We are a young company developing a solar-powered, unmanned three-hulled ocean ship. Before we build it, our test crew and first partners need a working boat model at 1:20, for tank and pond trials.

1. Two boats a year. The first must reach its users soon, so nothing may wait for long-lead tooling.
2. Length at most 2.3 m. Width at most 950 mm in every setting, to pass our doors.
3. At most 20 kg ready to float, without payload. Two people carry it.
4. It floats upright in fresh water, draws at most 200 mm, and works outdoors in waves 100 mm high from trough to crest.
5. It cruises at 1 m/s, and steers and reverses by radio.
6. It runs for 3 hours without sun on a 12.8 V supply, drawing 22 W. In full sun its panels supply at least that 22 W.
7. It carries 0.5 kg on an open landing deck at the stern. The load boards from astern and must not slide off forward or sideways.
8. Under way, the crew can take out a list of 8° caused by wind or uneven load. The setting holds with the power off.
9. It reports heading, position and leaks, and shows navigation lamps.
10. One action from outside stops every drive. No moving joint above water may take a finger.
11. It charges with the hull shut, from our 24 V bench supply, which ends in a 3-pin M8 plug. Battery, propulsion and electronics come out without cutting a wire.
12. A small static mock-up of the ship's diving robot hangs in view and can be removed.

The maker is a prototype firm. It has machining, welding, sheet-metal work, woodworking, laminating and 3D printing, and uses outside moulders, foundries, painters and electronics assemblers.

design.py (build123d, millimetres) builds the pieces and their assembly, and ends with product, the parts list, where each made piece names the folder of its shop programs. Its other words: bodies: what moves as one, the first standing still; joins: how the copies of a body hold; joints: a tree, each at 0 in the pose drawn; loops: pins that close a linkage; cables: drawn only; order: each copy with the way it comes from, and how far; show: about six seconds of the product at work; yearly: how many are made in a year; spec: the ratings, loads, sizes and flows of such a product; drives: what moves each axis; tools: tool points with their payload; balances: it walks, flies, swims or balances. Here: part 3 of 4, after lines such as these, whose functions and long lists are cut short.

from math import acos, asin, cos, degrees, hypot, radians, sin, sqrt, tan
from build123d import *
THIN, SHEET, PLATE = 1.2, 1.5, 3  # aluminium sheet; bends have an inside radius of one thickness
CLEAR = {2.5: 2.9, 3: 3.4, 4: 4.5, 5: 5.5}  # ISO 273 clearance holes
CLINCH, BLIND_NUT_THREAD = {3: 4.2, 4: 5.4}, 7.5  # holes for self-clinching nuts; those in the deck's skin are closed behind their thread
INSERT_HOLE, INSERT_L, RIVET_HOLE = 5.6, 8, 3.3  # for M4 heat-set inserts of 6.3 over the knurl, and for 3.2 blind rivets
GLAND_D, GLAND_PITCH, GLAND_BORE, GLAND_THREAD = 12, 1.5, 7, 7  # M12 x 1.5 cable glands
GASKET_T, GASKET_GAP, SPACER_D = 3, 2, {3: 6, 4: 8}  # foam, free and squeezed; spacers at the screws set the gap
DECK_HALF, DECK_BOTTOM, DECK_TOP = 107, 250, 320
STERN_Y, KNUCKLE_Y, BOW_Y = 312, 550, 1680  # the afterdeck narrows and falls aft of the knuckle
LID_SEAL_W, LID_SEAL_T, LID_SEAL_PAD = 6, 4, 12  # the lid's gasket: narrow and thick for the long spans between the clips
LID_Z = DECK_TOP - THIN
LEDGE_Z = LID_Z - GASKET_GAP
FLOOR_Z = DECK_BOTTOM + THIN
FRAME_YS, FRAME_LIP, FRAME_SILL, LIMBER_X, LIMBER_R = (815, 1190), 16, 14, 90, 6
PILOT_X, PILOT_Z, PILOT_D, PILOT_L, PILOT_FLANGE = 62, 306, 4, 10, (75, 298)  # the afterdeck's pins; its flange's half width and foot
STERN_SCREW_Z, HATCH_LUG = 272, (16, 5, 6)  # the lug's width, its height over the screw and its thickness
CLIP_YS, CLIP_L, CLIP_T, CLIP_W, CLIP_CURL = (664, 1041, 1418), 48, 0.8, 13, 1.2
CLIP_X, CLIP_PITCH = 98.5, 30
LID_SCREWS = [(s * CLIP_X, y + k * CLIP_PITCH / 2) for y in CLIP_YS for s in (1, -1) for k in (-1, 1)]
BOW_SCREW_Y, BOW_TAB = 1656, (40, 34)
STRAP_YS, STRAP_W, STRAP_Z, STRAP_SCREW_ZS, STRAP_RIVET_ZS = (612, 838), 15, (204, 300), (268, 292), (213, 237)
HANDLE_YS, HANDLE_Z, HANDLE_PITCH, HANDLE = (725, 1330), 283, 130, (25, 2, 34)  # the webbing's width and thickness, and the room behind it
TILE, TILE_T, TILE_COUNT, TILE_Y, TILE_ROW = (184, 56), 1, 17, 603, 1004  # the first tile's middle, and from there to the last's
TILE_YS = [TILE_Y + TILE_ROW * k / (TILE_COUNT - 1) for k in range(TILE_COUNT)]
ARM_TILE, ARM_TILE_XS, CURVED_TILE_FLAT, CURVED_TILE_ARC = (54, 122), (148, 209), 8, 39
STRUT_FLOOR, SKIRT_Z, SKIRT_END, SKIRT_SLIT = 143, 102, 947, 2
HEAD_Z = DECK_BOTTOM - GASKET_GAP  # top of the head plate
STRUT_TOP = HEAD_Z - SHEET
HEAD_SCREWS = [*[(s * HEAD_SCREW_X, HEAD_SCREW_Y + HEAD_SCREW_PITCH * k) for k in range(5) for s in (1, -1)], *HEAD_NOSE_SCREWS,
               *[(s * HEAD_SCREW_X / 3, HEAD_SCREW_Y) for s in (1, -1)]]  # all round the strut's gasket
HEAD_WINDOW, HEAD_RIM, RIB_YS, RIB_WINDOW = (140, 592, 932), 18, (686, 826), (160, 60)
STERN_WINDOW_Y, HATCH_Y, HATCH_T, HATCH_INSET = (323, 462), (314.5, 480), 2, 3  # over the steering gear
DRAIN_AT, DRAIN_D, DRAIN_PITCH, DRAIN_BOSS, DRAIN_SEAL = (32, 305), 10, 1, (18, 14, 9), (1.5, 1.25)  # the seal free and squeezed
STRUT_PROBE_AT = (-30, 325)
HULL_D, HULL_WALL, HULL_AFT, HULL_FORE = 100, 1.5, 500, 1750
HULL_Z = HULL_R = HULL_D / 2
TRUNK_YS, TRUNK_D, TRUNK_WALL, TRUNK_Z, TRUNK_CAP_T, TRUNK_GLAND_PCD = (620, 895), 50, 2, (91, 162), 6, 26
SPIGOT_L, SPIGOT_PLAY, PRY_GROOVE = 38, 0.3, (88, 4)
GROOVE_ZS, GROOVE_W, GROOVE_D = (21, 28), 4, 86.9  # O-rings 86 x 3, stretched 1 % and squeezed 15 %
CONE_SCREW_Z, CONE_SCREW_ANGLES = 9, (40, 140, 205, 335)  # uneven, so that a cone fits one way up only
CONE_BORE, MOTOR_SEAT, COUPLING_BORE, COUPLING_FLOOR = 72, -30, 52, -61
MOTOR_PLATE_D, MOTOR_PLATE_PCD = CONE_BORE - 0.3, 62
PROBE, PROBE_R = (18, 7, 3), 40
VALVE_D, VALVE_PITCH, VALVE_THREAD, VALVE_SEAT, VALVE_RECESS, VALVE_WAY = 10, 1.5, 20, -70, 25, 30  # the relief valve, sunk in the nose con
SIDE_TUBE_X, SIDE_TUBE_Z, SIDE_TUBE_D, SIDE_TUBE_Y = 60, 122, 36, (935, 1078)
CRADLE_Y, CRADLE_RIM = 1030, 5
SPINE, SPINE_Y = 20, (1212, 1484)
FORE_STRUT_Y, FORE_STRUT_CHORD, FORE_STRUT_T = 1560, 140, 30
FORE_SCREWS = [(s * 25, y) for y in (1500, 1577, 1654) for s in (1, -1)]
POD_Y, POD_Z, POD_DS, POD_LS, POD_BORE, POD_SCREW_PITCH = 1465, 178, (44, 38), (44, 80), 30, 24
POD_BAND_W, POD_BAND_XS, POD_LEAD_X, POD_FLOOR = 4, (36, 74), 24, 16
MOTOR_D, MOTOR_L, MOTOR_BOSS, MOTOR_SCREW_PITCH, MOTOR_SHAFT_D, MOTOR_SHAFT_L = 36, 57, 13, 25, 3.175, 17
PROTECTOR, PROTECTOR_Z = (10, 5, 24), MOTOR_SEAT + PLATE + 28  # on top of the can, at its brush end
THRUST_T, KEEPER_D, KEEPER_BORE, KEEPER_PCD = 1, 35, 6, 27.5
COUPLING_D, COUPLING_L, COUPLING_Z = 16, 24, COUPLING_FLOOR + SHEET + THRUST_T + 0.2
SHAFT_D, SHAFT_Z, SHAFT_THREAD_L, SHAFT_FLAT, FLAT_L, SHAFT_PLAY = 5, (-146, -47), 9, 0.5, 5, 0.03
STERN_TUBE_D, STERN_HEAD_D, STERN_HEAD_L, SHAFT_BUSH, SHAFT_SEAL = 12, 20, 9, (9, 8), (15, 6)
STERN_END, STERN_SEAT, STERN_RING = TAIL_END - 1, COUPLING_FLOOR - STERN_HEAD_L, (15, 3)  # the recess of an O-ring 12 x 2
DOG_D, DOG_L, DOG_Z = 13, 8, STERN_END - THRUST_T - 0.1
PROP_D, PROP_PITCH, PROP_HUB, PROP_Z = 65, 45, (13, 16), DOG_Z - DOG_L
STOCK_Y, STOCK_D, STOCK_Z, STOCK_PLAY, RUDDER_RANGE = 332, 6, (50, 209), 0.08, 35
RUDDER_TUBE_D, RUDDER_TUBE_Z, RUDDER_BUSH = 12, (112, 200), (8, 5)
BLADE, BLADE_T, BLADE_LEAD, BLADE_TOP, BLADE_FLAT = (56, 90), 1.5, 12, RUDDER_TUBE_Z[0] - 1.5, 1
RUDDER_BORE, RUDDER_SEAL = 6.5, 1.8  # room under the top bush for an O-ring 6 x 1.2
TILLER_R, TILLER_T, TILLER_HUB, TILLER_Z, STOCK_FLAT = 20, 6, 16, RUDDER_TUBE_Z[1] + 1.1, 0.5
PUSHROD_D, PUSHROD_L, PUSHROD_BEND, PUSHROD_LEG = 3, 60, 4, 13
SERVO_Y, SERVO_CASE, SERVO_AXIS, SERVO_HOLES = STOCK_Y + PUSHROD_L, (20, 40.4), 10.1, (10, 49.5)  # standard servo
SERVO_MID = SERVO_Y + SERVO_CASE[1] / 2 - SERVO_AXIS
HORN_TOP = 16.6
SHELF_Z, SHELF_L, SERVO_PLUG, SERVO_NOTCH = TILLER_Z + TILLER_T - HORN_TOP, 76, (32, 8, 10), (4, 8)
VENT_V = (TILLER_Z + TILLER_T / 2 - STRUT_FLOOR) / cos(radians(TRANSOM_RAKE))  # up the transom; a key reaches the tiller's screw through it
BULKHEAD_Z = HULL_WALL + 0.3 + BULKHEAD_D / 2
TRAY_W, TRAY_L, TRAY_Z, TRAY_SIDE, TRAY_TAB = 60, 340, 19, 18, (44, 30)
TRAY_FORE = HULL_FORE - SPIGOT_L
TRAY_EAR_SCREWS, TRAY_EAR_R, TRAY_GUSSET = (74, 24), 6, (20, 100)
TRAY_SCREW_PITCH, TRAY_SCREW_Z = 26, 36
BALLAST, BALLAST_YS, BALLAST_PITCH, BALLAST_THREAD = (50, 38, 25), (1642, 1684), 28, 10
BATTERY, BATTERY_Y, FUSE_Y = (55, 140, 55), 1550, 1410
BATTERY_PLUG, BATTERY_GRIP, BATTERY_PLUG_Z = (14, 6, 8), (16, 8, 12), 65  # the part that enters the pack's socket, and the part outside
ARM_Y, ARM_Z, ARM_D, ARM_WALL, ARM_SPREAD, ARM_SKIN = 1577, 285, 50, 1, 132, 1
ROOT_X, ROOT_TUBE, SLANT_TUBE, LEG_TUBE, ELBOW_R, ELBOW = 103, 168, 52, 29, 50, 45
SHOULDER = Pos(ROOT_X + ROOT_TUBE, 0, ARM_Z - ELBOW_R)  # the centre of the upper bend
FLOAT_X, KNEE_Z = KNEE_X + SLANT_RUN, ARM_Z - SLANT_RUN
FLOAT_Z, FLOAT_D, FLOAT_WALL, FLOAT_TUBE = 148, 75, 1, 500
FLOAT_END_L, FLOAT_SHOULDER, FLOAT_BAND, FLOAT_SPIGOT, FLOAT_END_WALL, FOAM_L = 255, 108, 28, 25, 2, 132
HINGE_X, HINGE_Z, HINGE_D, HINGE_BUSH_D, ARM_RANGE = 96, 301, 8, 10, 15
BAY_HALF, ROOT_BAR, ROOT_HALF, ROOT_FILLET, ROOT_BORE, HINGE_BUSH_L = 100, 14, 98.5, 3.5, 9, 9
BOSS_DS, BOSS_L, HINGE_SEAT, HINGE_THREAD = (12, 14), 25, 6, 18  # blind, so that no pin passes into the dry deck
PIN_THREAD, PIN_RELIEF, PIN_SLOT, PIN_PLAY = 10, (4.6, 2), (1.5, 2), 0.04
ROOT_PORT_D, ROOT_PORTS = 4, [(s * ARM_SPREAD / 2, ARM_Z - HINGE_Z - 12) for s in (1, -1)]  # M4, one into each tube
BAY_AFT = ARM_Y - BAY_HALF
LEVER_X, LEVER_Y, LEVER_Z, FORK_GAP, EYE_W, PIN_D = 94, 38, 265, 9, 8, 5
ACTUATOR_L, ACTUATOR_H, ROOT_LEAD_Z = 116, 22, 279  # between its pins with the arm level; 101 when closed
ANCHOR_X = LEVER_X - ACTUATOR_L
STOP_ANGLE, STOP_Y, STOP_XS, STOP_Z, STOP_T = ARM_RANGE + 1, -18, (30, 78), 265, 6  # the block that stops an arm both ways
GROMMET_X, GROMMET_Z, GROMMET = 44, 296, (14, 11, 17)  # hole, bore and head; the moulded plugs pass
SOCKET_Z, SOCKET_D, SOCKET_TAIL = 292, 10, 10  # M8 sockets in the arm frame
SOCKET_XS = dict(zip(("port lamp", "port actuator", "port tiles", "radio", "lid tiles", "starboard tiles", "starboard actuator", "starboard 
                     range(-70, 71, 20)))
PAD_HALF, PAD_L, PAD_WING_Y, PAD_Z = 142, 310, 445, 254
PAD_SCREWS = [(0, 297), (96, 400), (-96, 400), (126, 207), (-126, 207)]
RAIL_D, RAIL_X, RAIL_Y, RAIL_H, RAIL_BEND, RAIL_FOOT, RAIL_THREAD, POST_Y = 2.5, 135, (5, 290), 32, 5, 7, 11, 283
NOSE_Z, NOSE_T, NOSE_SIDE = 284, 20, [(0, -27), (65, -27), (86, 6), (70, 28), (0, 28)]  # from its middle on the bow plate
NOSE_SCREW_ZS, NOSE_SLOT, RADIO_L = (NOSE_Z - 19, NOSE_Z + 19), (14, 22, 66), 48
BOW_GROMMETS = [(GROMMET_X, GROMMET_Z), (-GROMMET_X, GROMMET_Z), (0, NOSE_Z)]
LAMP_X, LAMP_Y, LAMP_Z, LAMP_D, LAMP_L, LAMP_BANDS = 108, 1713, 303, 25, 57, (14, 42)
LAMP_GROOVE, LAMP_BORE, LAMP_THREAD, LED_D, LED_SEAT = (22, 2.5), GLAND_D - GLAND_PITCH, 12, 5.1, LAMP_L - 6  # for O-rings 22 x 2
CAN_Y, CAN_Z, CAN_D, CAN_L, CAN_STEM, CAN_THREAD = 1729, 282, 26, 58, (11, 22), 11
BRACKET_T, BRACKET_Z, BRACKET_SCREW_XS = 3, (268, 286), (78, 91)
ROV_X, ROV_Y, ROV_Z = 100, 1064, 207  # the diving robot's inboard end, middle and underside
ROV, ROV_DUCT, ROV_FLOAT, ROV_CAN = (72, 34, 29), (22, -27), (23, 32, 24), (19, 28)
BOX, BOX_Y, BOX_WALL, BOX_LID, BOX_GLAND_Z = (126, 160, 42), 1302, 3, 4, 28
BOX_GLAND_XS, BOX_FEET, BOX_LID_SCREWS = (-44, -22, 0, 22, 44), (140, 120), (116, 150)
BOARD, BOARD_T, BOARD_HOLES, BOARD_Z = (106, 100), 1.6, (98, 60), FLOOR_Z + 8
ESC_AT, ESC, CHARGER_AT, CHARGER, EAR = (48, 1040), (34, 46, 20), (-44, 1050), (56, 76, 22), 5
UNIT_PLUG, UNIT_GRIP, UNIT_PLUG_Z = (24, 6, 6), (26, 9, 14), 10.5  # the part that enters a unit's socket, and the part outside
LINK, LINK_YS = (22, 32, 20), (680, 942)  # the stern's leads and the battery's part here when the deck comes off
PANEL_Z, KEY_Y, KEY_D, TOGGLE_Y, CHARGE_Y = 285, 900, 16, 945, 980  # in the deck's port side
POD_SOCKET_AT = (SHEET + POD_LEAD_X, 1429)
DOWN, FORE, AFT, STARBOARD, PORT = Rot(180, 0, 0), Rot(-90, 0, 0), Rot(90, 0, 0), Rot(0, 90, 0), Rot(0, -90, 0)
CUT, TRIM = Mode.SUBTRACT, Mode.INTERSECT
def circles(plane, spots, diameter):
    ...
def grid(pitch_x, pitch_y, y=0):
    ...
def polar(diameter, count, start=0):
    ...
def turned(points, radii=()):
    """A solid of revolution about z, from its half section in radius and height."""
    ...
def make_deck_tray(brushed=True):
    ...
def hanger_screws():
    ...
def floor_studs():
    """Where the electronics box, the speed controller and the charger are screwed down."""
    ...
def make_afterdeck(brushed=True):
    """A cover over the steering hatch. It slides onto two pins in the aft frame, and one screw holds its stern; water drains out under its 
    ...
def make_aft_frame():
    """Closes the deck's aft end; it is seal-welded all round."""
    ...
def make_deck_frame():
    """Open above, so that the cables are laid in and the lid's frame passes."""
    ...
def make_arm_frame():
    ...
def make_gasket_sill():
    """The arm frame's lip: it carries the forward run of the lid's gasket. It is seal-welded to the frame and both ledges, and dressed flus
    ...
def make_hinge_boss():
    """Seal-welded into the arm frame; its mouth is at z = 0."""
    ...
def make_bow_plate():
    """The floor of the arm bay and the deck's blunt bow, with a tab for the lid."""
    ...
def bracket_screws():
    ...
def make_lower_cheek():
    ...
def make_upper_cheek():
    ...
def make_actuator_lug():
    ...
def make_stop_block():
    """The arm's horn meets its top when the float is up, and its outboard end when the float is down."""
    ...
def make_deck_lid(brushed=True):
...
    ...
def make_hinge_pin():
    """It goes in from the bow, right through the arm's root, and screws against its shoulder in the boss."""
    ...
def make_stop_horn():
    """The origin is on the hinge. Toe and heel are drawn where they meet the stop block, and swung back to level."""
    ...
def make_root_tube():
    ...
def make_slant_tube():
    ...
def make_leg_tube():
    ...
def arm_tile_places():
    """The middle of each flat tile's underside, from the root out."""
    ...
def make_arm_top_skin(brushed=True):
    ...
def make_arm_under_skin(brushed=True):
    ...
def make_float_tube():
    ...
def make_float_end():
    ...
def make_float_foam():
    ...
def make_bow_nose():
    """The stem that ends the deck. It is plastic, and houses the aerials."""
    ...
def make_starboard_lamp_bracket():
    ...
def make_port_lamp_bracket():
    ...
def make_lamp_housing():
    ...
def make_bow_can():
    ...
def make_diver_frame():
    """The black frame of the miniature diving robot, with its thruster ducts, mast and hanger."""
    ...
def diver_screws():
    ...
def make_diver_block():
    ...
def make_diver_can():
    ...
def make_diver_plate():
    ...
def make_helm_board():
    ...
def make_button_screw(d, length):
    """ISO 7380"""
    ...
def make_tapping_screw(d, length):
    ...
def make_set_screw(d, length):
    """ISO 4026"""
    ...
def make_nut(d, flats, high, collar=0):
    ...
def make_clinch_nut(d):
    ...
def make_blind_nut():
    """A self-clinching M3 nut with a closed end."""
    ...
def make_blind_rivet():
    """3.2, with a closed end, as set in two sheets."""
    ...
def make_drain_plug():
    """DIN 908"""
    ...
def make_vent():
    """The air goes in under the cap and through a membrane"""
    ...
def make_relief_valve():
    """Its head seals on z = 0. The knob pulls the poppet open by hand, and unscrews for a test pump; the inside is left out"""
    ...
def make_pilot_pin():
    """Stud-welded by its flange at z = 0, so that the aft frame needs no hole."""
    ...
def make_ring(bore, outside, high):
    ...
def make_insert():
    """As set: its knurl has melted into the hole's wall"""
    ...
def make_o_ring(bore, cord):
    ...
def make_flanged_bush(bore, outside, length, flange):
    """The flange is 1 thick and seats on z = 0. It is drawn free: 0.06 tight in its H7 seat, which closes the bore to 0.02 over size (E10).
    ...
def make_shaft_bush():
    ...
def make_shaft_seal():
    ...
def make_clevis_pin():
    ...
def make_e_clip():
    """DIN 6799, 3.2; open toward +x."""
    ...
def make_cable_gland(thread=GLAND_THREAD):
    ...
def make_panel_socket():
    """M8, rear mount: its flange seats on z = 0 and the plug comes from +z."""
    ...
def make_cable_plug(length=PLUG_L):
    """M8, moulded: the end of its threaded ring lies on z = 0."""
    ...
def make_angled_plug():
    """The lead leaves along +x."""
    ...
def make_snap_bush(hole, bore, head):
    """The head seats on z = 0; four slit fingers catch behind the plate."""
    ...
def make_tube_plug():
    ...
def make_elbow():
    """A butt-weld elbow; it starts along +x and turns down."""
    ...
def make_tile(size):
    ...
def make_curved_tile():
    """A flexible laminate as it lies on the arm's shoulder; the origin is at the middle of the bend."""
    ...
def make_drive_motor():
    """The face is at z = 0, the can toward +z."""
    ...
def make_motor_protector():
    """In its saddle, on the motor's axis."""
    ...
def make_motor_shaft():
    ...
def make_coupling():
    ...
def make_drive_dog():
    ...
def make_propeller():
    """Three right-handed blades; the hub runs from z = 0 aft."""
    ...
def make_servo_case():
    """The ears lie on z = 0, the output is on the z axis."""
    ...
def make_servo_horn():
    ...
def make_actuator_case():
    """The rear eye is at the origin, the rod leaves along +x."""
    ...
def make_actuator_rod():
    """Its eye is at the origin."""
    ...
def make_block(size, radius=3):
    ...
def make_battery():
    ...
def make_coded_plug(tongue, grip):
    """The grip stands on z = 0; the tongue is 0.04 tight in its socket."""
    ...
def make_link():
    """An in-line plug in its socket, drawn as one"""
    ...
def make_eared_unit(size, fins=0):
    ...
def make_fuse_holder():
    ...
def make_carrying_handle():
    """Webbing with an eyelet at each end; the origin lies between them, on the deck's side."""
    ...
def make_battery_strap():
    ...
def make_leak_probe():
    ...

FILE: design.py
def make_box_base():
    floor, boss = BOX_WALL, BOARD_Z - FLOOR_Z
    with BuildPart() as base:
        add(make_block(BOX, 5))
        with Locations((0, 0, floor)):
            add(make_block((BOX[0] - 2 * BOX_WALL, BOX[1] - 2 * BOX_WALL, BOX[2]), 2), mode=CUT)
        with BuildSketch():
            with GridLocations(0, BOX_FEET[1], 1, 2):
                SlotCenterToCenter(BOX_FEET[0], 12)
            with Locations(*grid(*BOX_FEET)):
                Circle(CLEAR[3] / 2, mode=CUT)
        extrude(amount=floor)
        for spots, top, deep in ((grid(*BOARD_HOLES), boss, 6), (grid(*BOX_LID_SCREWS), BOX[2], 9)):
            extrude(circles(Plane.XY, spots, 7), top)
            extrude(circles(Plane.XY.offset(top), spots, 3), -deep, mode=CUT)
        extrude(circles(Plane.XZ, [(x, BOX_GLAND_Z) for x in BOX_GLAND_XS], GLAND_D + 0.2), BOX[1], both=True, mode=CUT)
    return base.part


def make_box_lid():
    with BuildPart() as lid:
        add(make_block((*BOX[:2], BOX_LID), 5))
        extrude(circles(Plane.XY, grid(*BOX_LID_SCREWS), CLEAR[3]), BOX_LID, mode=CUT)
    return lid.part


def make_key_switch():
    """Its shoulder lies on z = 0; the neck and the pull-out key point to -z."""
    with BuildPart() as switch:
        add(turned([(0, -9), (KEY_D / 2, -9), (KEY_D / 2, 0), (13, 0), (13, 26), (0, 26)]))
        with BuildSketch(Plane.XZ):
            with Locations((0, -14)):
                RectangleRounded(14, 14, 3)
        extrude(amount=2, both=True)
    return switch.part


def make_panel_switch():
    with BuildPart() as switch:
        add(make_block((13, 8, 12), 0.5))
        add(turned([(0, -17), (1.6, -17), (1.3, -8), (3, -8), (3, 0), (0, 0)], [1.2]))
    return switch.part


def make_led():
    with BuildPart() as led:
        add(turned([(0, 0), (2.9, 0), (2.9, 1), (2.5, 1), (2.5, 8.6), (0, 8.6)], [0, 0, 0, 2.4]))
        Box(3, 0.5, 4, align=(Align.CENTER, Align.CENTER, Align.MAX))
    return led.part


def make_compass():
    return turned([(0, 0), (POD_BORE / 2 - 2, 0), (POD_BORE / 2 - 2, 14), (0, 14)])


# Places


def on_level(spots, z, way=Rot()):
    return [Pos(x, y, z) * way for x, y in spots]


def sockets(*uses):
    return [Pos(x, BAY_AFT - PLATE, SOCKET_Z) * FORE for name, x in SOCKET_XS.items() if name.endswith(uses)]


SIDES = (1, -1)
ARMS = [Pos(0, ARM_Y, 0) * Rot(0, 0, turn) for turn in (0, 180)]  # starboard, port
ROOTS = [arm * Pos(HINGE_X, 0, HINGE_Z) for arm in ARMS]
PORT_PLUGS = [root * Pos(ROOT_X - PLATE - HINGE_X, *at) * PORT for root in ROOTS for at in ROOT_PORTS]
TUBE_YS = (-ARM_SPREAD / 2, ARM_SPREAD / 2)
ELBOW_END = Pos(0, 0, -ELBOW_R) * Rot(0, ELBOW, 0) * Pos(0, 0, ELBOW_R)
UPPER_ELBOWS = [arm * Pos(ROOT_X + ROOT_TUBE, y, ARM_Z) for arm in ARMS for y in TUBE_YS]
LOWER_ELBOWS = [place * ELBOW_END * Pos(SLANT_TUBE, 0, 0) for place in UPPER_ELBOWS]
FLOAT_ENDS = [arm * Pos(FLOAT_X, s * FLOAT_TUBE / 2, FLOAT_Z) * way for arm in ARMS for s, way in ((1, FORE), (-1, AFT))]
HINGE_ENDS = [Pos(s * HINGE_X, ARM_Y, HINGE_Z) * way for s in SIDES for way in (AFT, FORE)]
PIN_PLACES = [arm * Pos(x, LEVER_Y - FORK_GAP / 2 - PLATE, LEVER_Z) * AFT for arm in ARMS for x in (ANCHOR_X, LEVER_X)]
TAIL, NOSE = Pos(0, HULL_AFT, HULL_Z) * FORE, Pos(0, HULL_FORE, HULL_Z) * AFT
TAIL_SCREWS, CONE_SCREWS = ([cone * Rot(0, 0, a) * Pos(HULL_R, 0, CONE_SCREW_Z) * STARBOARD for a in CONE_SCREW_ANGLES] for cone in (TAIL, NOSE))
STRAP_HOLES, RIVET_HOLES = ([Pos(s * DECK_HALF, y, z) * way for s, way in ((1, STARBOARD), (-1, PORT)) for y in STRAP_YS for z in zs]
                            for zs in (STRAP_SCREW_ZS, STRAP_RIVET_ZS))
HANDLES = [Pos(s * DECK_HALF, y, HANDLE_Z) * way for s, way in ((1, STARBOARD), (-1, PORT)) for y in HANDLE_YS]
HANDLE_HOLES = [handle * Pos(0, k * HANDLE_PITCH / 2, 0) for handle in HANDLES for k in (-1, 1)]
LAMPS = [Pos(s * LAMP_X, LAMP_Y, LAMP_Z) * way for s, way in ((1, STARBOARD), (-1, PORT))]
CANS = [Pos(0, CAN_Y - LAMP_Y, CAN_Z - LAMP_Z) * lamp for lamp in LAMPS]
RAIL_FEET = [(s * RAIL_X, y) for y in (RAIL_Y[0], POST_Y) for s in SIDES]
RAIL_NUTS = on_level(RAIL_FEET[:2], PAD_Z - SHEET, DOWN) + on_level(RAIL_FEET[2:], PAD_Z - SHEET - THIN, DOWN)
SHAFT_SCREWS = [TAIL * Pos(SHAFT_D / 2 - SHAFT_FLAT + 4, 0, SHAFT_Z[0] + z) * STARBOARD for z in shaft_flats()[::-1]]
POD, DIVER = Pos(PLATE / 2, POD_Y, POD_Z) * STARBOARD, Pos(ROV_X, ROV_Y, ROV_Z)
ACROSS = Plane.YZ.location  # a flat piece drawn in y and z
TRUNK_TOP, TRAY_TOP, BOX_GLAND_LEVEL = TRUNK_Z[1] + TRUNK_CAP_T, TRAY_Z + SHEET, FLOOR_Z + BOX_GLAND_Z
TRAY_SCREWS = [Pos(s * TRAY_SCREW_PITCH / 2, TRAY_FORE - TRAY_L + SHEET, TRAY_SCREW_Z) * FORE for s in SIDES]
BALLAST_SCREWS = [Pos(s * BALLAST_PITCH / 2, y, TRAY_Z) * DOWN for y in BALLAST_YS for s in SIDES]
RUDDER_TUBE_ENDS = [Pos(0, STOCK_Y, z) * way for z, way in zip(RUDDER_TUBE_Z, (DOWN, Rot()))]
KEEPERS = [Pos(TILLER_R, STOCK_Y, TILLER_Z - 1), Pos(TILLER_R, SERVO_Y, SHELF_Z + HORN_TOP - 3)]
LUGS = [arm * Pos(ANCHOR_X, LEVER_Y + s * (FORK_GAP + PLATE) / 2, LEVER_Z) * AFT for arm in ARMS for s in SIDES]
RADIO = Pos(0, BOW_Y + NOSE_SLOT[2] - RADIO_L, NOSE_Z) * FORE
TRUNK_GLANDS = [(x, y + dy) for y in TRUNK_YS for x, dy in polar(TRUNK_GLAND_PCD, 3, 90)]
BOX_GLANDS = [Pos(x, BOX_Y + s * BOX[1] / 2, BOX_GLAND_LEVEL) * way for s, way in ((-1, AFT), (1, FORE)) for x in BOX_GLAND_XS]
PLUGGED = Pos(0, 0, 1.5)  # a plug, from its socket
HATCH, VENT = hatch_plane().location, transom_plane().location * Pos(0, VENT_V, 0)
DRAIN = Pos(*DRAIN_AT, STRUT_FLOOR - DRAIN_BOSS[2]) * DOWN
KEY, TOGGLE, CHARGE = (Pos(THIN - DECK_HALF, y, PANEL_Z) * PORT for y in (KEY_Y, TOGGLE_Y, CHARGE_Y))  # inside the wall, looking out
POD_SOCKET = Pos(*POD_SOCKET_AT, FLOOR_Z) * DOWN
UNIT_ENDS = [Pos(x, y + s * size[1] / 2, FLOOR_Z + UNIT_PLUG_Z) * way
             for (x, y), size in ((ESC_AT, ESC), (CHARGER_AT, CHARGER)) for s, way in ((-1, AFT), (1, FORE))]
BATTERY_AFT, SERVO_PLUG_Y = BATTERY_Y - BATTERY[1] / 2, SERVO_MID + (SHELF_L - SERVO_PLUG[1]) / 2 - 1
PUSHROD_Z = TILLER_Z + TILLER_T + PUSHROD_BEND + 0.2

if __name__ == "__main__":
    m3x6, m3x8, m3x10, m3x20 = (make_button_screw(3, length) for length in (6, 8, 10, 20))
    m4x8, m4x10, m4x12 = (make_button_screw(4, length) for length in (8, 10, 12))
    spacer_m3, spacer_m4 = (make_ring(d + 0.2, SPACER_D[d], GASKET_GAP) for d in (3, 4))
    socket, plug, gland_nut = make_panel_socket(), make_cable_plug(), make_nut(GLAND_D, 15, 2.8)

    clinch_m3, clinch_m4, lock_nut, gland = make_clinch_nut(3), make_clinch_nut(4), make_nut(4, 7, 3.2, 1.8), make_cable_gland()
    insert, grub, rail_nut = make_insert(), make_set_screw(3, 4), make_nut(2.5, 5, 2)
    blind_nut, socket_nut, probe = make_blind_nut(), make_nut(SOCKET_D, 12, 2.5), make_leak_probe()

    def many(piece, places):
        return [place * piece for place in places]

    assembly = Compound(children=[
        TAIL * make_hull_tube(),  # Hull tube-1
        *many(make_hull_end_ring(), [TAIL, NOSE]),  # Hull end ring
        *many(make_trunk(), [Pos(0, y, TRUNK_Z[0]) for y in TRUNK_YS]),  # Trunk
        *many(make_trunk_cap(), [Pos(0, y, TRUNK_Z[1]) for y in TRUNK_YS]),  # Trunk cap
        *many(gland, on_level(TRUNK_GLANDS, TRUNK_TOP)),  # Trunk gland
        Pos(0, CRADLE_Y + PLATE, 0) * AFT * make_tube_cradle(),  # Tube cradle-1
        *many(make_side_tube(), [Pos(s * SIDE_TUBE_X, SIDE_TUBE_Y[0], SIDE_TUBE_Z) * FORE for s in SIDES]),  # Side tube
        *many(make_side_tube_nose(), [Pos(s * SIDE_TUBE_X, SIDE_TUBE_Y[1], SIDE_TUBE_Z) * FORE for s in SIDES]),  # Side tube nose
        Pos(0, SPINE_Y[0], HULL_D + SPINE / 2) * FORE * make_hull_spine(),  # Hull spine-1
        Pos(0, SPINE_Y[0], HULL_D + SPINE / 2) * AFT * make_tube_plug(),  # Spine plug-1
        *many(make_fore_strut_skin(), [Pos(0, FORE_STRUT_Y, 0) * Rot(0, 0, turn) for turn in (0, 180)]),  # Fore strut skin
        make_bow_foil(),  # Bow foil-1
        Pos(0, POD_Y, POD_Z) * ACROSS * make_pod_lug(),  # Pod lug-1
        Pos(0, 0, DECK_BOTTOM) * make_fore_strut_head(),  # Fore strut head-1
        Pos(0, 0, STRUT_FLOOR) * make_strut_floor(),  # Strut floor-1
        Pos(*DRAIN_AT, STRUT_FLOOR) * make_drain_boss(),  # Drain boss-1
        DRAIN * make_ring(DRAIN_D, 14, DRAIN_SEAL[0]),  # Drain seal-1
        DRAIN * Pos(0, 0, DRAIN_SEAL[1]) * make_drain_plug(),  # Drain plug-1
        Pos(*STRUT_PROBE_AT, STRUT_FLOOR + SHEET) * probe,  # Leak probe-2
        make_starboard_strut_side(),  # Starboard strut side-1
        make_port_strut_side(),  # Port strut side-1
        transom_plane().location * make_transom(),  # Transom-1
        VENT * make_vent(),  # Vent-1
        VENT * Pos(0, 0, -SHEET) * DOWN * gland_nut,  # Vent nut-1
        *many(make_strut_rib(), [Pos(0, y, STRUT_FLOOR + SHEET) * AFT for y in RIB_YS]),  # Strut rib
        Pos(0, SERVO_MID, SHELF_Z) * make_servo_shelf(),  # Servo shelf-1
        make_strut_head(),  # Strut head-1
        *many(clinch_m4, on_level(HEAD_SCREWS, STRUT_TOP, DOWN)),  # Head nut
        *many(blind_nut, [HATCH * p for p in on_level(hatch_screws(), -SHEET, DOWN)]),  # Hatch nut
        *many(make_side_strip(), [Pos(x, y, 0) * ACROSS for x in (DECK_HALF, -DECK_HALF - SHEET) for y in STRAP_YS]),  # Side strip
        *many(make_blind_rivet(), [hole * Pos(0, 0, SHEET) for hole in RIVET_HOLES]),  # Strip rivet
        Pos(0, 0, PAD_Z - SHEET) * make_pad_bearer(),  # Pad bearer-1
        Pos(0, bearer_web_y(), PAD_Z - SHEET) * AFT * make_bearer_web(),  # Bearer web-1
        *many(clinch_m3, on_level(PAD_SCREWS, PAD_Z - SHEET - THIN, DOWN)),  # Bearer nut
        Pos(0, 0, PAD_Z) * make_helipad(),  # Helipad-1
        Pos(0, 0, PAD_Z) * make_pad_strip(),  # Pad strip-1
        *many(m3x6, on_level(PAD_SCREWS, PAD_Z)),  # Pad screw with thread lock
        Pos(0, 0, PAD_Z) * make_pad_rail(),  # Pad rail-1
        *many(make_rail_post(), on_level(RAIL_FEET[2:], PAD_Z - RAIL_FOOT)),  # Rail post
        *many(rail_nut, on_level(RAIL_FEET, PAD_Z)),  # Rail foot nut
        *many(rail_nut, RAIL_NUTS),  # Rail nut with thread lock
        TAIL * make_hull_tail_cone(),  # Hull tail cone-1
        NOSE * make_hull_nose_cone(),  # Hull nose cone-1
        NOSE * Pos(0, 0, VALVE_SEAT) * DOWN * make_relief_valve(),  # Relief valve-1
        *many(make_o_ring(GROOVE_D, 3), [cone * Pos(0, 0, z + GROOVE_W / 2) for cone in (TAIL, NOSE) for z in GROOVE_ZS]),  # Hull O-ring
        *many(m4x10, CONE_SCREWS),  # Cone screw
        *many(m4x8, TAIL_SCREWS),  # Tail screw
        TAIL * Pos(0, 0, STERN_END) * make_stern_tube(),  # Stern tube-1
        *many(make_shaft_bush(), [TAIL * Pos(0, 0, z) for z in (STERN_END, STERN_SEAT - SHAFT_BUSH[1])]),  # Shaft bush
        TAIL * Pos(0, 0, COUPLING_FLOOR - 0.5) * DOWN * make_shaft_seal(),  # Shaft seal-1
        TAIL * Pos(0, 0, STERN_SEAT - STERN_RING[1] / 2) * make_o_ring(STERN_TUBE_D, 2),  # Stern O-ring-1
        TAIL * Pos(0, 0, COUPLING_FLOOR) * make_stern_keeper(),  # Stern keeper-1
        *many(m3x8, [TAIL * p for p in on_level(polar(KEEPER_PCD, 3, 30), COUPLING_FLOOR + SHEET)]),  # Keeper screw
        TAIL * Pos(0, 0, MOTOR_SEAT) * make_motor_plate(),  # Motor plate-1
        *many(m3x10, [TAIL * p for p in on_level(polar(MOTOR_PLATE_PCD, 3, 90), MOTOR_SEAT + PLATE)]),  # Motor plate screw
        TAIL * Pos(0, 0, MOTOR_SEAT + PLATE) * make_drive_motor(),  # Drive motor-1
        TAIL * Pos(0, 0, MOTOR_SEAT + PLATE) * make_motor_shaft(),  # Motor shaft-1
        TAIL * Pos(0, 0, PROTECTOR_Z) * make_motor_protector(),  # Motor protector-1
        *many(m3x6, [TAIL * p for p in on_level(polar(MOTOR_SCREW_PITCH, 2), MOTOR_SEAT, DOWN)]),  # Motor screw with thread lock
        TAIL * Pos(0, 0, COUPLING_Z) * make_coupling(),  # Coupling-1
        TAIL * Pos(0, 0, SHAFT_Z[0]) * make_propeller_shaft(),  # Propeller shaft-1
        TAIL * Pos(MOTOR_SHAFT_D / 2 - 0.4 + 4, 0, COUPLING_Z + COUPLING_L - 5) * STARBOARD * grub,  # Set screw with thread lock-1
        *many(grub, SHAFT_SCREWS),  # Set screw with thread lock
        *many(make_ring(5.2, 11, THRUST_T), [TAIL * Pos(0, 0, z) for z in (DOG_Z, COUPLING_Z - THRUST_T)]),  # Thrust washer
        TAIL * Pos(0, 0, PROP_Z) * make_drive_dog(),  # Drive dog-1
        TAIL * Pos(0, 0, PROP_Z) * make_propeller(),  # Propeller-1
        TAIL * Pos(0, 0, PROP_Z - PROP_HUB[1]) * DOWN * lock_nut,  # Propeller nut-1
        TAIL * Pos(0, PROBE_R, SPIGOT_L) * probe,  # Leak probe-1
        TAIL * Pos(0, PROBE_R, SPIGOT_L + PROBE[2]) * m3x8,  # Probe screw-1
        Pos(0, TRAY_FORE, TRAY_Z) * make_battery_tray(),  # Battery tray-1
        Pos(0, TRAY_FORE - TRAY_L, BULKHEAD_Z) * AFT * make_hull_bulkhead(),  # Hull bulkhead-1
        *many(m4x12, [NOSE * p for p in on_level(grid(*TRAY_EAR_SCREWS), SPIGOT_L + SHEET)]),  # Tray ear screw
        *many(m4x10, TRAY_SCREWS),  # Tray screw
        *many(make_ballast_block(), [Pos(0, y, TRAY_TOP) for y in BALLAST_YS]),  # Ballast block
        *many(make_button_screw(5, 10), BALLAST_SCREWS),  # Ballast screw with thread lock
        Pos(0, BATTERY_Y, TRAY_TOP) * make_battery(),  # Battery-1
        Pos(0, BATTERY_AFT, BATTERY_PLUG_Z) * AFT * make_coded_plug(BATTERY_PLUG, BATTERY_GRIP),  # Battery plug-1
        *many(make_battery_strap(), [Pos(0, BATTERY_Y + s * 40, TRAY_Z) for s in SIDES]),  # Battery strap
        Pos(0, FUSE_Y, TRAY_TOP) * make_fuse_holder(),  # Fuse holder-1
        Pos(0, FUSE_Y, TRAY_Z) * DOWN * clinch_m3,  # Fuse holder nut-1
        Pos(0, FUSE_Y, TRAY_TOP + 3) * m3x6,  # Fuse holder screw-1
        Pos(0, STOCK_Y, RUDDER_TUBE_Z[0]) * make_rudder_tube(),  # Rudder tube-1
        *many(make_flanged_bush(STOCK_D, *RUDDER_BUSH, 12), RUDDER_TUBE_ENDS),  # Rudder bush
        Pos(0, STOCK_Y, RUDDER_TUBE_Z[1] - RUDDER_BUSH[1] - RUDDER_SEAL / 2) * make_o_ring(STOCK_D, 1.2),  # Rudder O-ring-1
        Pos(0, STOCK_Y, STOCK_Z[0]) * make_rudder_stock(),  # Rudder stock-1
        Pos(STOCK_D / 2 - BLADE_FLAT, STOCK_Y, BLADE_TOP) * ACROSS * make_rudder_blade(),  # Rudder blade-1
        Pos(0, STOCK_Y, TILLER_Z) * make_tiller(),  # Tiller-1
        Pos(0, STOCK_Y - STOCK_D / 2 + STOCK_FLAT - 4, TILLER_Z + TILLER_T / 2) * AFT * grub,  # Set screw with thread lock-4
        Pos(0, SERVO_Y, SHELF_Z) * make_servo_case(),  # Rudder servo-1
        Pos(0, SERVO_Y, SHELF_Z) * make_servo_horn(),  # Servo horn-1
        *many(m3x6, on_level(grid(*SERVO_HOLES, SERVO_MID), SHELF_Z + 2.5)),  # Servo screw
        Pos(0, SERVO_PLUG_Y, SHELF_Z) * make_block(SERVO_PLUG, 2),  # Servo plug-1
        Pos(TILLER_R, STOCK_Y, PUSHROD_Z) * make_pushrod(),  # Pushrod-1
        *many(make_ring(PUSHROD_D - 0.1, 9.7, 0.8), KEEPERS),  # Pushrod keeper
        Pos(0, 0, HEAD_Z) * make_strut_gasket(),  # Strut gasket-1
        *many(spacer_m4, on_level(HEAD_SCREWS, HEAD_Z)),  # Head spacer
        HATCH * make_stern_gasket(),  # Stern gasket-1
        *many(spacer_m3, [HATCH * p for p in on_level(hatch_screws(), 0)]),  # Hatch spacer
        HATCH * Pos(0, 0, GASKET_GAP) * make_steering_hatch(),  # Steering hatch-1
        Pos(0, STERN_Y + THIN, STERN_SCREW_Z) * AFT * make_hatch_lug(),  # Hatch lug-1
        *many(m3x8, [HATCH * p for p in on_level(hatch_screws(), GASKET_GAP + HATCH_T)]),  # Hatch screw
        make_deck_tray(),  # Deck tray-1
        *many(blind_nut, on_level(LID_SCREWS, LEDGE_Z - THIN, DOWN)),  # Ledge nut
        *many(blind_nut, [hole * Pos(0, 0, -THIN) * DOWN for hole in STRAP_HOLES]),  # Side nut
        *many(blind_nut, [hole * Pos(0, 0, -THIN) * DOWN for hole in HANDLE_HOLES]),  # Handle nut
        *many(blind_nut, on_level(floor_studs(), DECK_BOTTOM, DOWN)),  # Floor nut
        *many(blind_nut, on_level(hanger_screws(), FLOOR_Z)),  # Hanger nut
        *many(make_deck_frame(), [Pos(0, y, 0) * AFT for y in FRAME_YS]),  # Deck frame
        Pos(0, KNUCKLE_Y, 0) * make_aft_frame(),  # Aft frame-1
        *many(make_pilot_pin(), [Pos(s * PILOT_X, KNUCKLE_Y, PILOT_Z) * AFT for s in SIDES]),  # Pilot pin
        make_afterdeck(),  # Afterdeck-1
        Pos(0, STERN_Y, STERN_SCREW_Z) * AFT * m3x6,  # Stern screw with thread lock-1
        Pos(0, BAY_AFT, 0) * AFT * make_arm_frame(),  # Arm frame-1
        Pos(0, BAY_AFT - PLATE, LEDGE_Z) * make_gasket_sill(),  # Gasket sill-1
        *many(make_hinge_boss(), [Pos(s * HINGE_X, BAY_AFT, HINGE_Z) * AFT for s in SIDES]),  # Hinge boss
        make_bow_plate(),  # Bow plate-1
        *many(make_lower_cheek(), [Pos(x, 0, 0) * ACROSS for x in (DECK_HALF - THIN, -DECK_HALF)]),  # Lower cheek
        *many(make_actuator_lug(), LUGS),  # Actuator lug
        *many(make_stop_block(), [arm * Pos(0, STOP_Y, 0) * AFT for arm in ARMS]),  # Stop block
        *many(m4x8, on_level(HEAD_SCREWS, FLOOR_Z)),  # Deck screw with thread lock
        *many(m3x6, [hole * Pos(0, 0, SHEET) for hole in STRAP_HOLES]),  # Side screw with thread lock
        *many(make_carrying_handle(), HANDLES),  # Carrying handle
        *many(m3x8, [hole * Pos(0, 0, HANDLE[1]) for hole in HANDLE_HOLES]),  # Handle screw with thread lock
        *many(m4x12, on_level(FORE_SCREWS, DECK_BOTTOM + PLATE)),  # Fore strut screw
        *many(lock_nut, on_level(FORE_SCREWS, DECK_BOTTOM - PLATE, DOWN)),  # Fore strut nut
        *many(socket, sockets("tiles")),  # Tile socket
        *many(socket, sockets("lamp", "radio")),  # Signal socket
        *many(socket, sockets("actuator")),  # Actuator socket
        *many(socket_nut, [place * Pos(0, 0, PLATE) for place in sockets(*SOCKET_XS)]),  # Socket nut
        *many(plug, [place * PLUGGED for place in sockets("tiles")]),  # Tile plug
        *many(plug, [place * PLUGGED for place in sockets("lamp", "radio")]),  # Signal plug
        *many(plug, [place * PLUGGED for place in sockets("actuator")]),  # Actuator plug
        *many(make_snap_bush(*GROMMET), [Pos(x, BOW_Y - PLATE, z) * AFT for x, z in BOW_GROMMETS]),  # Bow grommet
        *many(make_snap_bush(*GROMMET), [arm * Pos(ROOT_X - PLATE, 0, ROOT_LEAD_Z) * PORT for arm in ARMS]),  # Arm grommet
        *many(make_flanged_bush(HINGE_D, HINGE_BUSH_D, HINGE_BUSH_L, 15), [end * Pos(0, 0, ROOT_HALF) for end in HINGE_ENDS]),  # Hinge bush
        *many(make_hinge_pin(), [Pos(s * HINGE_X, BAY_AFT - HINGE_SEAT - PIN_THREAD, HINGE_Z) * FORE for s in SIDES]),  # Hinge pin
        *many(make_root_flange(), ROOTS),  # Root flange
        *many(make_button_screw(ROOT_PORT_D, 6), PORT_PLUGS),  # Port plug
        *many(make_lower_root_guard(), ROOTS),  # Lower root guard
        *many(make_upper_root_guard(), ROOTS),  # Upper root guard
        *many(make_stop_horn(), [arm * Pos(HINGE_X, STOP_Y, HINGE_Z) * AFT for arm in ARMS]),  # Stop horn
        *many(make_root_tube(), [place * PORT for place in UPPER_ELBOWS]),  # Root tube
        *many(make_elbow(), UPPER_ELBOWS),  # Upper elbow
        *many(make_slant_tube(), [place * PORT for place in LOWER_ELBOWS]),  # Slant tube
        *many(make_elbow(), LOWER_ELBOWS),  # Lower elbow
        *many(make_leg_tube(), [place * ELBOW_END * STARBOARD for place in LOWER_ELBOWS]),  # Leg tube
        *many(make_arm_top_skin(), ARMS),  # Arm top skin
        *many(make_arm_under_skin(), ARMS),  # Arm under skin
        *many(make_float_tube(), [arm * Pos(FLOAT_X, 0, FLOAT_Z) * FORE for arm in ARMS]),  # Float tube
        *many(make_float_foam(), [end * Pos(0, 0, -FLOAT_SPIGOT - FOAM_L) for end in FLOAT_ENDS]),  # Float foam
        *many(make_float_end(), FLOAT_ENDS),  # Float end
        *many(make_tile(ARM_TILE), [arm * place for arm in ARMS for place in arm_tile_places()]),  # Arm solar tile
        *many(make_curved_tile(), [arm * SHOULDER for arm in ARMS]),  # Curved solar tile
        *many(make_actuator_case(), [arm * Pos(ANCHOR_X, LEVER_Y, LEVER_Z) for arm in ARMS]),  # Arm actuator
        *many(make_actuator_rod(), [arm * Pos(LEVER_X, LEVER_Y, LEVER_Z) for arm in ARMS]),  # Actuator rod
        *many(make_clevis_pin(), PIN_PLACES),  # Clevis pin
        *many(make_e_clip(), [pin * Pos(0, 0, -FORK_GAP - 2 * PLATE - 0.92) for pin in PIN_PLACES]),  # E-clip
        Pos(0, BOW_Y, NOSE_Z) * make_bow_nose(),  # Bow nose-1
        *many(insert, [Pos(0, BOW_Y, z) * AFT for z in NOSE_SCREW_ZS]),  # Nose insert
        *many(m4x10, [Pos(0, BOW_Y - PLATE, z) * AFT for z in NOSE_SCREW_ZS]),  # Nose screw
        RADIO * make_block((NOSE_SLOT[0] - 0.4, NOSE_SLOT[1] - 0.4, RADIO_L), 2),  # Radio and GPS module-1
        make_starboard_lamp_bracket(),  # Starboard lamp bracket-1
        make_port_lamp_bracket(),  # Port lamp bracket-1
        *many(m3x6, [Pos(x, BOW_Y + BRACKET_T, z) * FORE for x, z in bracket_screws()]),  # Bracket screw
        *many(make_lamp_housing(), LAMPS),  # Lamp housing
        *many(make_o_ring(22, 2), [lamp * Pos(0, 0, z) for lamp in LAMPS for z in LAMP_BANDS]),  # Lamp ring
        LAMPS[0] * Pos(0, 0, LED_SEAT - 1) * make_led(),  # Starboard LED-1
        LAMPS[1] * Pos(0, 0, LED_SEAT - 1) * make_led(),  # Port LED-1
        *many(make_cable_gland(LAMP_THREAD), [lamp * Pos(0, 0, -BRACKET_T) * DOWN for lamp in LAMPS]),  # Lamp gland
        *many(make_bow_can(), CANS),  # Bow can
        *many(m4x12, [can * Pos(0, 0, -BRACKET_T) * DOWN for can in CANS]),  # Can screw
        POD * make_compass_pod(),  # Compass pod-1
        *many(insert, [POD * p for p in on_level(polar(POD_SCREW_PITCH, 2), 0, DOWN)]),  # Pod insert
        *many(m4x10, [POD * p for p in on_level(polar(POD_SCREW_PITCH, 2), -PLATE, DOWN)]),  # Pod screw
        POD * Pos(0, 0, POD_FLOOR) * make_compass(),  # Compass-1
        POD * Pos(0, 0, POD_BAND_XS[0]) * make_wide_pod_band(),  # Wide pod band-1
        POD * Pos(0, 0, POD_BAND_XS[1]) * make_slim_pod_band(),  # Slim pod band-1
        POD * Pos(0, 0, POD_LS[1]) * make_pod_cap(),  # Pod cap-1
        POD_SOCKET * socket,  # Compass socket-1
        POD_SOCKET * Pos(0, 0, THIN) * socket_nut,  # Socket nut-9
        POD_SOCKET * PLUGGED * Rot(0, 0, -90) * make_angled_plug(),  # Compass plug-1
        DIVER * make_diver_frame(),  # Diver frame-1
        DIVER * Pos(19, -4, ROV[2] + ROV_CAN[0] / 2 + 1) * STARBOARD * make_diver_can(),  # Diver can-1
        DIVER * Pos(19 + ROV_CAN[1], 0, ROV[2]) * make_diver_block(),  # Diver block-1
        DIVER * Pos(ROV[0], 0, 0) * ACROSS * make_diver_plate(),  # Diver plate-1
        *many(make_tapping_screw(2.2, 6.5), [DIVER * Pos(ROV[0] + THIN, y, z) * STARBOARD for y, z in diver_screws()]),  # Diver screw
        *many(m3x20, on_level(hanger_screws(), ROV_Z + ROV[2], DOWN)),  # Hanger screw
        Pos(0, BOX_Y, FLOOR_Z) * make_box_base(),  # Electronics box-1
        *many(gland, BOX_GLANDS),  # Box gland
        *many(gland_nut, [place * Pos(0, 0, -BOX_WALL) * DOWN for place in BOX_GLANDS]),  # Box gland nut

        Pos(0, BOX_Y, BOARD_Z) * make_helm_board(),  # Helm board-1
        *many(m3x6, on_level(grid(*BOARD_HOLES, BOX_Y), BOARD_Z + BOARD_T)),  # Board screw
        Pos(0, BOX_Y, FLOOR_Z + BOX[2]) * make_box_lid(),  # Box lid-1
        *many(m3x10, on_level(grid(*BOX_LID_SCREWS, BOX_Y), FLOOR_Z + BOX[2] + BOX_LID)),  # Box lid screw
        Pos(*ESC_AT, FLOOR_Z) * make_eared_unit(ESC, 7),  # Speed controller-1
        Pos(*CHARGER_AT, FLOOR_Z) * make_eared_unit(CHARGER),  # Solar charger-1
        *many(m3x6, on_level(floor_studs(), FLOOR_Z + 3)),  # Floor screw
        *many(make_coded_plug(UNIT_PLUG, UNIT_GRIP), UNIT_ENDS),  # Unit plug
        Pos(0, LINK_YS[0], FLOOR_Z) * make_link(),  # Stern link-1
        Pos(0, LINK_YS[1], FLOOR_Z) * make_link(),  # Battery link-1
        KEY * DOWN * make_key_switch(),  # Stop key switch-1
        KEY * Pos(0, 0, THIN) * make_nut(KEY_D, 20, 3),  # Key switch nut-1
        TOGGLE * DOWN * make_panel_switch(),  # Panel switch-1
        TOGGLE * Pos(0, 0, THIN) * make_nut(6, 8, 2),  # Panel switch nut-1
        CHARGE * socket,  # Charge socket-1
        CHARGE * Pos(0, 0, THIN) * socket_nut,  # Socket nut-10
        CHARGE * PLUGGED * make_cable_plug(12),  # Charge cap-1
        Pos(0, 0, LEDGE_Z - (LID_SEAL_T - GASKET_GAP) / 2) * make_lid_gasket(),  # Lid gasket-1
        *many(spacer_m3, on_level(LID_SCREWS, LEDGE_Z)),  # Lid spacer
        Pos(0, 0, LID_Z) * make_deck_lid(),  # Deck lid-1
        Pos(0, 0, LID_Z) * make_lid_frame(),  # Lid frame-1
        *many(make_upper_cheek(), [Pos(x, 0, 0) * ACROSS for x in (DECK_HALF - THIN, -DECK_HALF)]),  # Upper cheek
        *many(make_tile(TILE), [Pos(0, y, DECK_TOP) for y in TILE_YS]),  # Deck solar tile
        *many(make_edge_clip(), [Pos(s * CLIP_X, y, DECK_TOP) * Rot(0, 0, 90 - 90 * s) for y in CLIP_YS for s in SIDES]),  # Edge clip
        *many(m3x8, on_level(LID_SCREWS, DECK_TOP + CLIP_T)),  # Lid screw
        Pos(0, BOW_SCREW_Y, DECK_TOP) * m3x6,  # Bow screw with thread lock-1
    ])


# Pieces

YELLOW, BARE, BLACK, STEEL = "#f7c200 paint", "aluminium", "black plastic", "stainless steel"
AL_SHEET, AL_TUBE, AL_BAR, A4 = "aluminium 5052-H32", "aluminium 6063-T6", "aluminium 6061-T6", "stainless steel 316"


def made(material, finish, *names, **more):
    return {name: {"folder": name.lower().replace(" ", "_"), "material": material, "finish": finish, **more} for name in names}


def standard(size, *names):
    return {name: {"bought": size, "material": A4, "finish": STEEL} for name in names}


def unit(name, material, finish, grams, threads=()):
    return {"bought": name, "material": material, "finish": finish, "grams": grams, **({"threads": list(threads)} if threads else {})}


def thread(d, pitch, start, end, male=False):
    return {"male": male, "d": d, "pitch": pitch, "from": list(start), "to": list(end)}


def cable_gland(kind, material, finish, grams, length):
    return unit(f"IP68 {kind} cable gland M12 x 1.5 with sealing insert for a cable of 3.5 to 7 mm, without locknut", material, finish, grams,
                [thread(GLAND_D, GLAND_PITCH, (0, 0, 0), (0, 0, -length), True)])


MOTOR = "brushed DC motor 555, 12 V 25 W, 3000 rpm, 0.08 N m, with suppression capacitors"
SERVO = "waterproof hobby servo standard 55 g, metal gears 250:1, potentiometer, 1 N m"
ACTUATOR = "linear actuator 12 V, 300 N at 6 mm/s and 1 A, holds 1200 N, stroke 30, self-locking screw, end switches, potentiometer, IP67"
ENCLOSURE = "polycarbonate enclosure 160 x 126 x 46, IP67, with lid seal, vent and brass inserts"
CONNECTORS = {"Tile": "M8 A, 3 pins, {}, 60 V, 3 A", "Signal": "M8 A, 4 pins, {}, 30 V, 3 A", "Actuator": "M8 B, 5 pins, {}, 30 V, 3 A"}
TILE_BLUE = "#14285a plastic"

PIECES = {
    **made(AL_SHEET, YELLOW, "Deck tray", "Afterdeck", "Steering hatch", "Aft frame", "Deck frame", "Arm frame",
           "Stop block", "Stop horn", "Lid frame", "Bow plate", "Lower cheek", "Upper cheek", "Actuator lug",
           "Deck lid", "Starboard strut side", "Port strut side", "Transom", "Strut floor", "Strut rib", "Strut head", "Servo shelf",
           "Side strip", "Pad bearer", "Arm top skin", "Arm under skin", "Bearer web", "Hatch lug", "Gasket sill"),
    **made(AL_SHEET, BARE, "Helipad", "Pad strip", "Fore strut skin", "Fore strut head", "Bow foil", "Pod lug", "Tube cradle", "Trunk cap",
           "Battery tray", "Motor plate", "Tiller", "Diver plate"),
    **made(AL_TUBE, YELLOW, "Root tube", "Slant tube", "Leg tube", "Float tube"),
    **made(AL_TUBE, BARE, "Hull tube", "Trunk", "Side tube", "Hull spine", "Wide pod band", "Slim pod band"),
    **made(AL_BAR, YELLOW, "Root flange", "Drain boss"),
    **made(AL_BAR, YELLOW, "Hinge boss", threads=[thread(6, 1, (0, 0, HINGE_SEAT), (0, 0, HINGE_THREAD))]),
    **made(A4, STEEL, "Hinge pin", threads=[thread(6, 1, (0, 0, 0), (0, 0, PIN_THREAD - PIN_RELIEF[1]), True)]),  # set with thread lock
    **made(AL_BAR, "#a9b0ab anodised", "Hull tail cone"),
    **made(AL_BAR, BARE, "Hull end ring", "Side tube nose", "Rudder tube", "Lamp housing", "Diver can"),
    **made(A4, STEEL, "Edge clip", "Pad rail", "Rail post", "Propeller shaft", "Rudder stock", "Pushrod", "Stern keeper",
           "Starboard lamp bracket", "Port lamp bracket"),
    **made("acetal (POM)", "#a9b0ab plastic", "Hull nose cone", "Hull bulkhead"),
    **made("acetal (POM)", BLACK, "Bow can"),
    **made("PA12", YELLOW, "Float end", "Bow nose", "Diver block", "Lower root guard", "Upper root guard"),
    **made("PA12", BLACK, "Compass pod", "Pod cap", "Diver frame"),
    **made("foam", "black foam", "Lid gasket", "Strut gasket", "Stern gasket"),  # closed-cell EPDM, drawn unsqueezed
    **made("foam", "white foam", "Float foam"),  # closed-cell PVC
    **made("brass C360", "brass", "Stern tube"),
    **made("brass C260", YELLOW, "Rudder blade"),
    **made("mild steel S235", "zinc steel", "Ballast block"),
    **made("FR4", "green", "Helm board"),
    **standard("ISO7380 M3x6", "Pad screw with thread lock", "Motor screw with thread lock", "Side screw with thread lock",
               "Bow screw with thread lock", "Stern screw with thread lock", "Fuse holder screw", "Servo screw", "Bracket screw",
               "Board screw", "Floor screw"),
    **standard("ISO7380 M3x8", "Lid screw", "Keeper screw", "Hatch screw", "Probe screw", "Handle screw with thread lock"),
    **standard("ISO7380 M3x10", "Motor plate screw", "Box lid screw"),
    **standard("ISO7380 M3x20", "Hanger screw"),
    **standard("ISO7380 M4x8", "Deck screw with thread lock", "Tail screw"),
    **standard("ISO7380 M4x10", "Cone screw", "Tray screw", "Nose screw", "Pod screw"),
    **standard("ISO7380 M4x12", "Fore strut screw", "Can screw", "Tray ear screw"),
    **standard("ISO7380 M5x10", "Ballast screw with thread lock"),
    **standard("ISO4026 M3x4", "Set screw with thread lock"),
    **standard("TAPPING 2.2x6.5", "Diver screw"),
    **standard("CLINCH M3", "Bearer nut", "Fuse holder nut"),
    **{name: unit("blind self-clinching nut M3, closed end, stainless", A4, STEEL, 1, [thread(3, 0.5, (0, 0, -0.9), (0, 0, BLIND_NUT_THREAD - 0.9))])
       for name in ("Ledge nut", "Side nut", "Handle nut", "Floor nut", "Hanger nut", "Hatch nut")},
    "Strip rivet": {**unit("blind rivet 3.2 x 8, dome, closed end, aluminium, grip 1.5 to 3.5", "aluminium AlMg3.5", YELLOW, 0.4), "set": True},
    **standard("CLINCH M4", "Head nut"),
    **standard("ISO10511 M4", "Propeller nut", "Fore strut nut"),
    **standard("ISO4032 M2.5", "Rail foot nut", "Rail nut with thread lock"),
    **standard("DIN6799 3.2", "E-clip"),
    **{name: unit("brass heat-set insert M4 x 8, 6.3 over the knurl, for a 5.6 hole", "brass C360", "brass", 1,
                  [thread(4, 0.7, (0, 0, 0), (0, 0, -INSERT_L))]) for name in ("Nose insert", "Pod insert")},
    **{name: unit(f"aluminium round spacer M{d} x 2, plain, outside {SPACER_D[d]}", AL_BAR, BARE, 0.05 * d)
       for name, d in (("Lid spacer", 3), ("Hatch spacer", 3), ("Head spacer", 4))},
    **{name: cable_gland("nylon", "pa6", BLACK, 4, GLAND_THREAD) for name in ("Trunk gland", "Box gland")},
    "Lamp gland": cable_gland("long-threaded stainless", A4, STEEL, 16, LAMP_THREAD),
    **{name: unit("gland locknut M12 x 1.5, 15 x 2.8, stainless", A4, STEEL, 1.5, [thread(GLAND_D, GLAND_PITCH, (0, 0, 0), (0, 0, 2.8))])
       for name in ("Vent nut", "Box gland nut")},
    "Vent": unit("screw-in membrane vent M12 x 1.5, IP68, with its seal, without locknut", "pa6", BLACK, 3,
                 [thread(GLAND_D, GLAND_PITCH, (0, 0, 0), (0, 0, -GLAND_THREAD), True)]),
    "Relief valve": unit("one-way pressure relief valve M10, opens at 0.35 bar, with face seal, bleed knob and test port", A4, STEEL, 22,
                         [thread(VALVE_D, VALVE_PITCH, (0, 0, 0), (0, 0, -VALVE_THREAD), True)]),
    "Port plug": unit("sealing screw M4 x 6, button head with a captive O-ring, stainless", A4, STEEL, 1,
                      [thread(ROOT_PORT_D, 0.7, (0, 0, 0), (0, 0, -6), True)]),
    "Pilot pin": unit("weld pin ISO 13918 UT 4 x 10, aluminium", "aluminium AlMg3", BARE, 0.4),
    "Drain plug": unit("screw plug DIN908 M10x1, stainless, hexagon socket 5", A4, STEEL, 7.3,
                       [thread(DRAIN_D, DRAIN_PITCH, (0, 0, -1.5), (0, 0, -8), True)]),
    "Drain seal": unit("flat sealing washer 10 x 14 x 1.5, EPDM", "rubber EPDM", "black rubber", 0.2),
    **{f"{use} socket": unit("circular connector " + kind.format("panel, rear mount") + ", IP67", A4, STEEL, 5.8,
                             [thread(SOCKET_D, 0.75, (0, 0, 0), (0, 0, 8), True), thread(8, 1, (0, 0, 1), (0, 0, 8))])
       for use, kind in {**CONNECTORS, "Compass": CONNECTORS["Signal"], "Charge": CONNECTORS["Tile"]}.items()},
    **{f"{use} plug": unit("circular cable plug " + kind + ", moulded, IP67", "pa66", BLACK, 6, [thread(8, 1, (0, 0, 0), (0, 0, 6.5), True)])
       for use, kind in [*[(use, kind.format("straight")) for use, kind in CONNECTORS.items()],
                         ("Compass", CONNECTORS["Signal"].format("angled"))]},  # only the threaded ring turns; drawn in one piece
    "Charge cap": unit("sealing cap M8 x 1, IP67", "pa66", BLACK, 1, [thread(8, 1, (0, 0, 0), (0, 0, 6.5), True)]),
    "Unit plug": unit("sealed coded plug, five poles of 20 A", "pa66", "green plastic", 5),
    "Battery link": unit("in-line plug and socket, keyed, two poles of 20 A and two signal pins, in a self-adhesive clip",
                         "pa66", "yellow plastic", 10),
    "Stern link": unit("in-line plug and socket, keyed, six poles of 3 A, in a self-adhesive clip", "pa66", "white plastic", 8),
    "Socket nut": unit("panel nut M10 x 0.75", A4, STEEL, 1, [thread(SOCKET_D, 0.75, (0, 0, 0), (0, 0, 2.5))]),
    **{name: unit("butt-weld elbow 45 deg, 50 x 1, R50, aluminium", AL_TUBE, YELLOW, 16) for name in ("Upper elbow", "Lower elbow")},
    "Hull O-ring": {"bought": "ORING 86x3", "material": "rubber EPDM"},
    "Rudder O-ring": {"bought": "ORING 6x1.2", "material": "rubber EPDM"},
    "Stern O-ring": {"bought": "ORING 12x2", "material": "rubber NBR"},
    "Lamp ring": {"bought": "ORING 22x2", "material": "rubber EPDM"},
    "Starboard LED": unit("LED 5 mm, green", "epoxy", "green plastic", 0.3),
    "Port LED": unit("LED 5 mm, red", "epoxy", "red plastic", 0.3),
    **{name: {**unit("nylon snap-in grommet for a 14 mm hole, 3 mm panel", "pa6", BLACK, 0.5), "flexible": True}
       for name in ("Bow grommet", "Arm grommet")},
    "Spine plug": unit("ribbed tube plug 20 x 20", "LDPE", BLACK, 4),
    "Shaft bush": unit("sintered bronze bush 5 x 9 x 8", "sintered bronze", "bronze", 2.3),
    "Shaft seal": unit("rotary shaft seal 5 x 15 x 6, type A, nbr", "rubber NBR", "black rubber", 2),
    "Thrust washer": unit("PTFE washer 5.2 x 11 x 1", "PTFE", "white plastic", 0.2),
    "Drive motor": unit(MOTOR, "steel", "zinc steel", 215, [thread(3, 0.5, (*p, 0), (*p, 4)) for p in polar(MOTOR_SCREW_PITCH, 2)]),
    "Motor shaft": unit(MOTOR, "steel", "steel", 2),
    "Motor protector": unit("self-resetting motor protector, opens at 100 C or within 10 s at 8 A, carries 4 A, in a saddle", "PBT-GF30",
                            "white plastic", 3),
    "Coupling": unit("flexible shaft coupling 3.175 to 5, 16 x 24", AL_BAR, "#b02018 anodised", 11,
                     [thread(3, 0.5, (COUPLING_D / 2, 0, z), (d / 2, 0, z)) for z, d in ((5, SHAFT_D), (COUPLING_L - 5, MOTOR_SHAFT_D))]),
    "Drive dog": unit("propeller drive dog for a 5 mm shaft", A4, STEEL, 7, [thread(3, 0.5, (DOG_D / 2, 0, DOG_L / 2), (SHAFT_D / 2, 0, DOG_L / 2))]),
    "Propeller": unit("three-blade boat propeller 65 x 45, right hand, nylon", "PA6-GF30", BLACK, 5),
    "Leak probe": unit("leak probe, two contacts, 5 V", "FR4", "green", 2),
    "Battery": unit("LiFePO4 battery 12.8 V 6 Ah, 77 Wh, with 20 A protection board and thermistor", "PVC", "blue plastic", 740),
    "Battery plug": unit("keyed battery plug, two poles of 20 A and two signal pins", "pa6", "yellow plastic", 3),
    "Battery strap": {**unit("hook-and-loop strap 16 x 250", "fabric", "black fabric", 4), "flexible": True},
    "Carrying handle": unit("webbing carrying handle 25 x 2, stainless eyelets for M3 130 apart, holds 400 N", "fabric", "black fabric", 12),
    "Fuse holder": unit("sealed blade fuse holder with fuse 15 A", "pa6", BLACK, 16),
    "Rudder bush": unit("flanged plain bush 6 x 8 x 6, flange 12, acetal", "acetal (POM)", "dark grey plastic", 0.3),
    "Rudder servo": unit(SERVO, "PA6-GF30", BLACK, 53),
    "Servo horn": unit(SERVO, "acetal (POM)", "white plastic", 3),
    "Servo plug": unit("sealed in-line plug and socket, keyed, 3 poles, 3 A, in a self-adhesive clip", "PBT-GF30", "white plastic", 3),
    "Pushrod keeper": {**unit("push-on retainer for a 3 mm rod", "stainless spring steel 301", STEEL, 0.1), "flexible": True},
    "Hinge bush": unit("flanged plain bush 8 x 10 x 10, flange 15, acetal", "acetal (POM)", "dark grey plastic", 0.55),
    "Clevis pin": unit("grooved clevis pin 5 x 17, stainless", A4, STEEL, 3.2),
    "Arm actuator": unit(ACTUATOR, AL_BAR, "black anodised", 165),
    "Actuator rod": unit(ACTUATOR, AL_BAR, BARE, 25),
    "Deck solar tile": unit("solar panel laminate 184 x 56, 1.1 V 1.8 W, with bypass diode", "ETFE and silicon", TILE_BLUE, 15),
    "Arm solar tile": unit("solar panel laminate 122 x 54, 0.55 V 1 W, with bypass diode", "ETFE and silicon", TILE_BLUE, 10),
    "Curved solar tile": unit("flexible solar panel laminate 122 x 60, 0.55 V 1 W, with bypass diode", "ETFE and silicon", TILE_BLUE, 11),
    "Radio and GPS module": unit("2.4 GHz radio and GPS receiver module with aerials, 5 V 0.6 W, potted", "epoxy", BLACK, 28),
    "Compass": unit("compass and six-axis inertial sensor, I2C, 5 V, potted", "epoxy", BLACK, 10),
    "Electronics box": unit(ENCLOSURE, "PC", "light grey plastic", 165, [
        *[thread(3, 0.5, (*p, BOARD_Z - FLOOR_Z), (*p, BOARD_Z - FLOOR_Z - 6)) for p in grid(*BOARD_HOLES)],
        *[thread(3, 0.5, (*p, BOX[2]), (*p, BOX[2] - 9)) for p in grid(*BOX_LID_SCREWS)]]),
    "Box lid": unit(ENCLOSURE, "PC", "clear", 85),
    "Speed controller": unit("brushed motor speed controller 6 to 16 V, 20 A, reversing with a 1 s ramp, waterproof", AL_BAR, "#b02018 anodised", 45),
    "Solar charger": unit("MPPT solar charge controller 12.8 V, 18 to 50 V 60 W in, IP67", AL_BAR, "black anodised", 130),
    "Stop key switch": unit("stop switch with tethered pull-out key, 20 A 24 V, IP67", "pa6", "red plastic", 24,
                            [thread(KEY_D, 1, (0, 0, 0), (0, 0, -9), True)]),
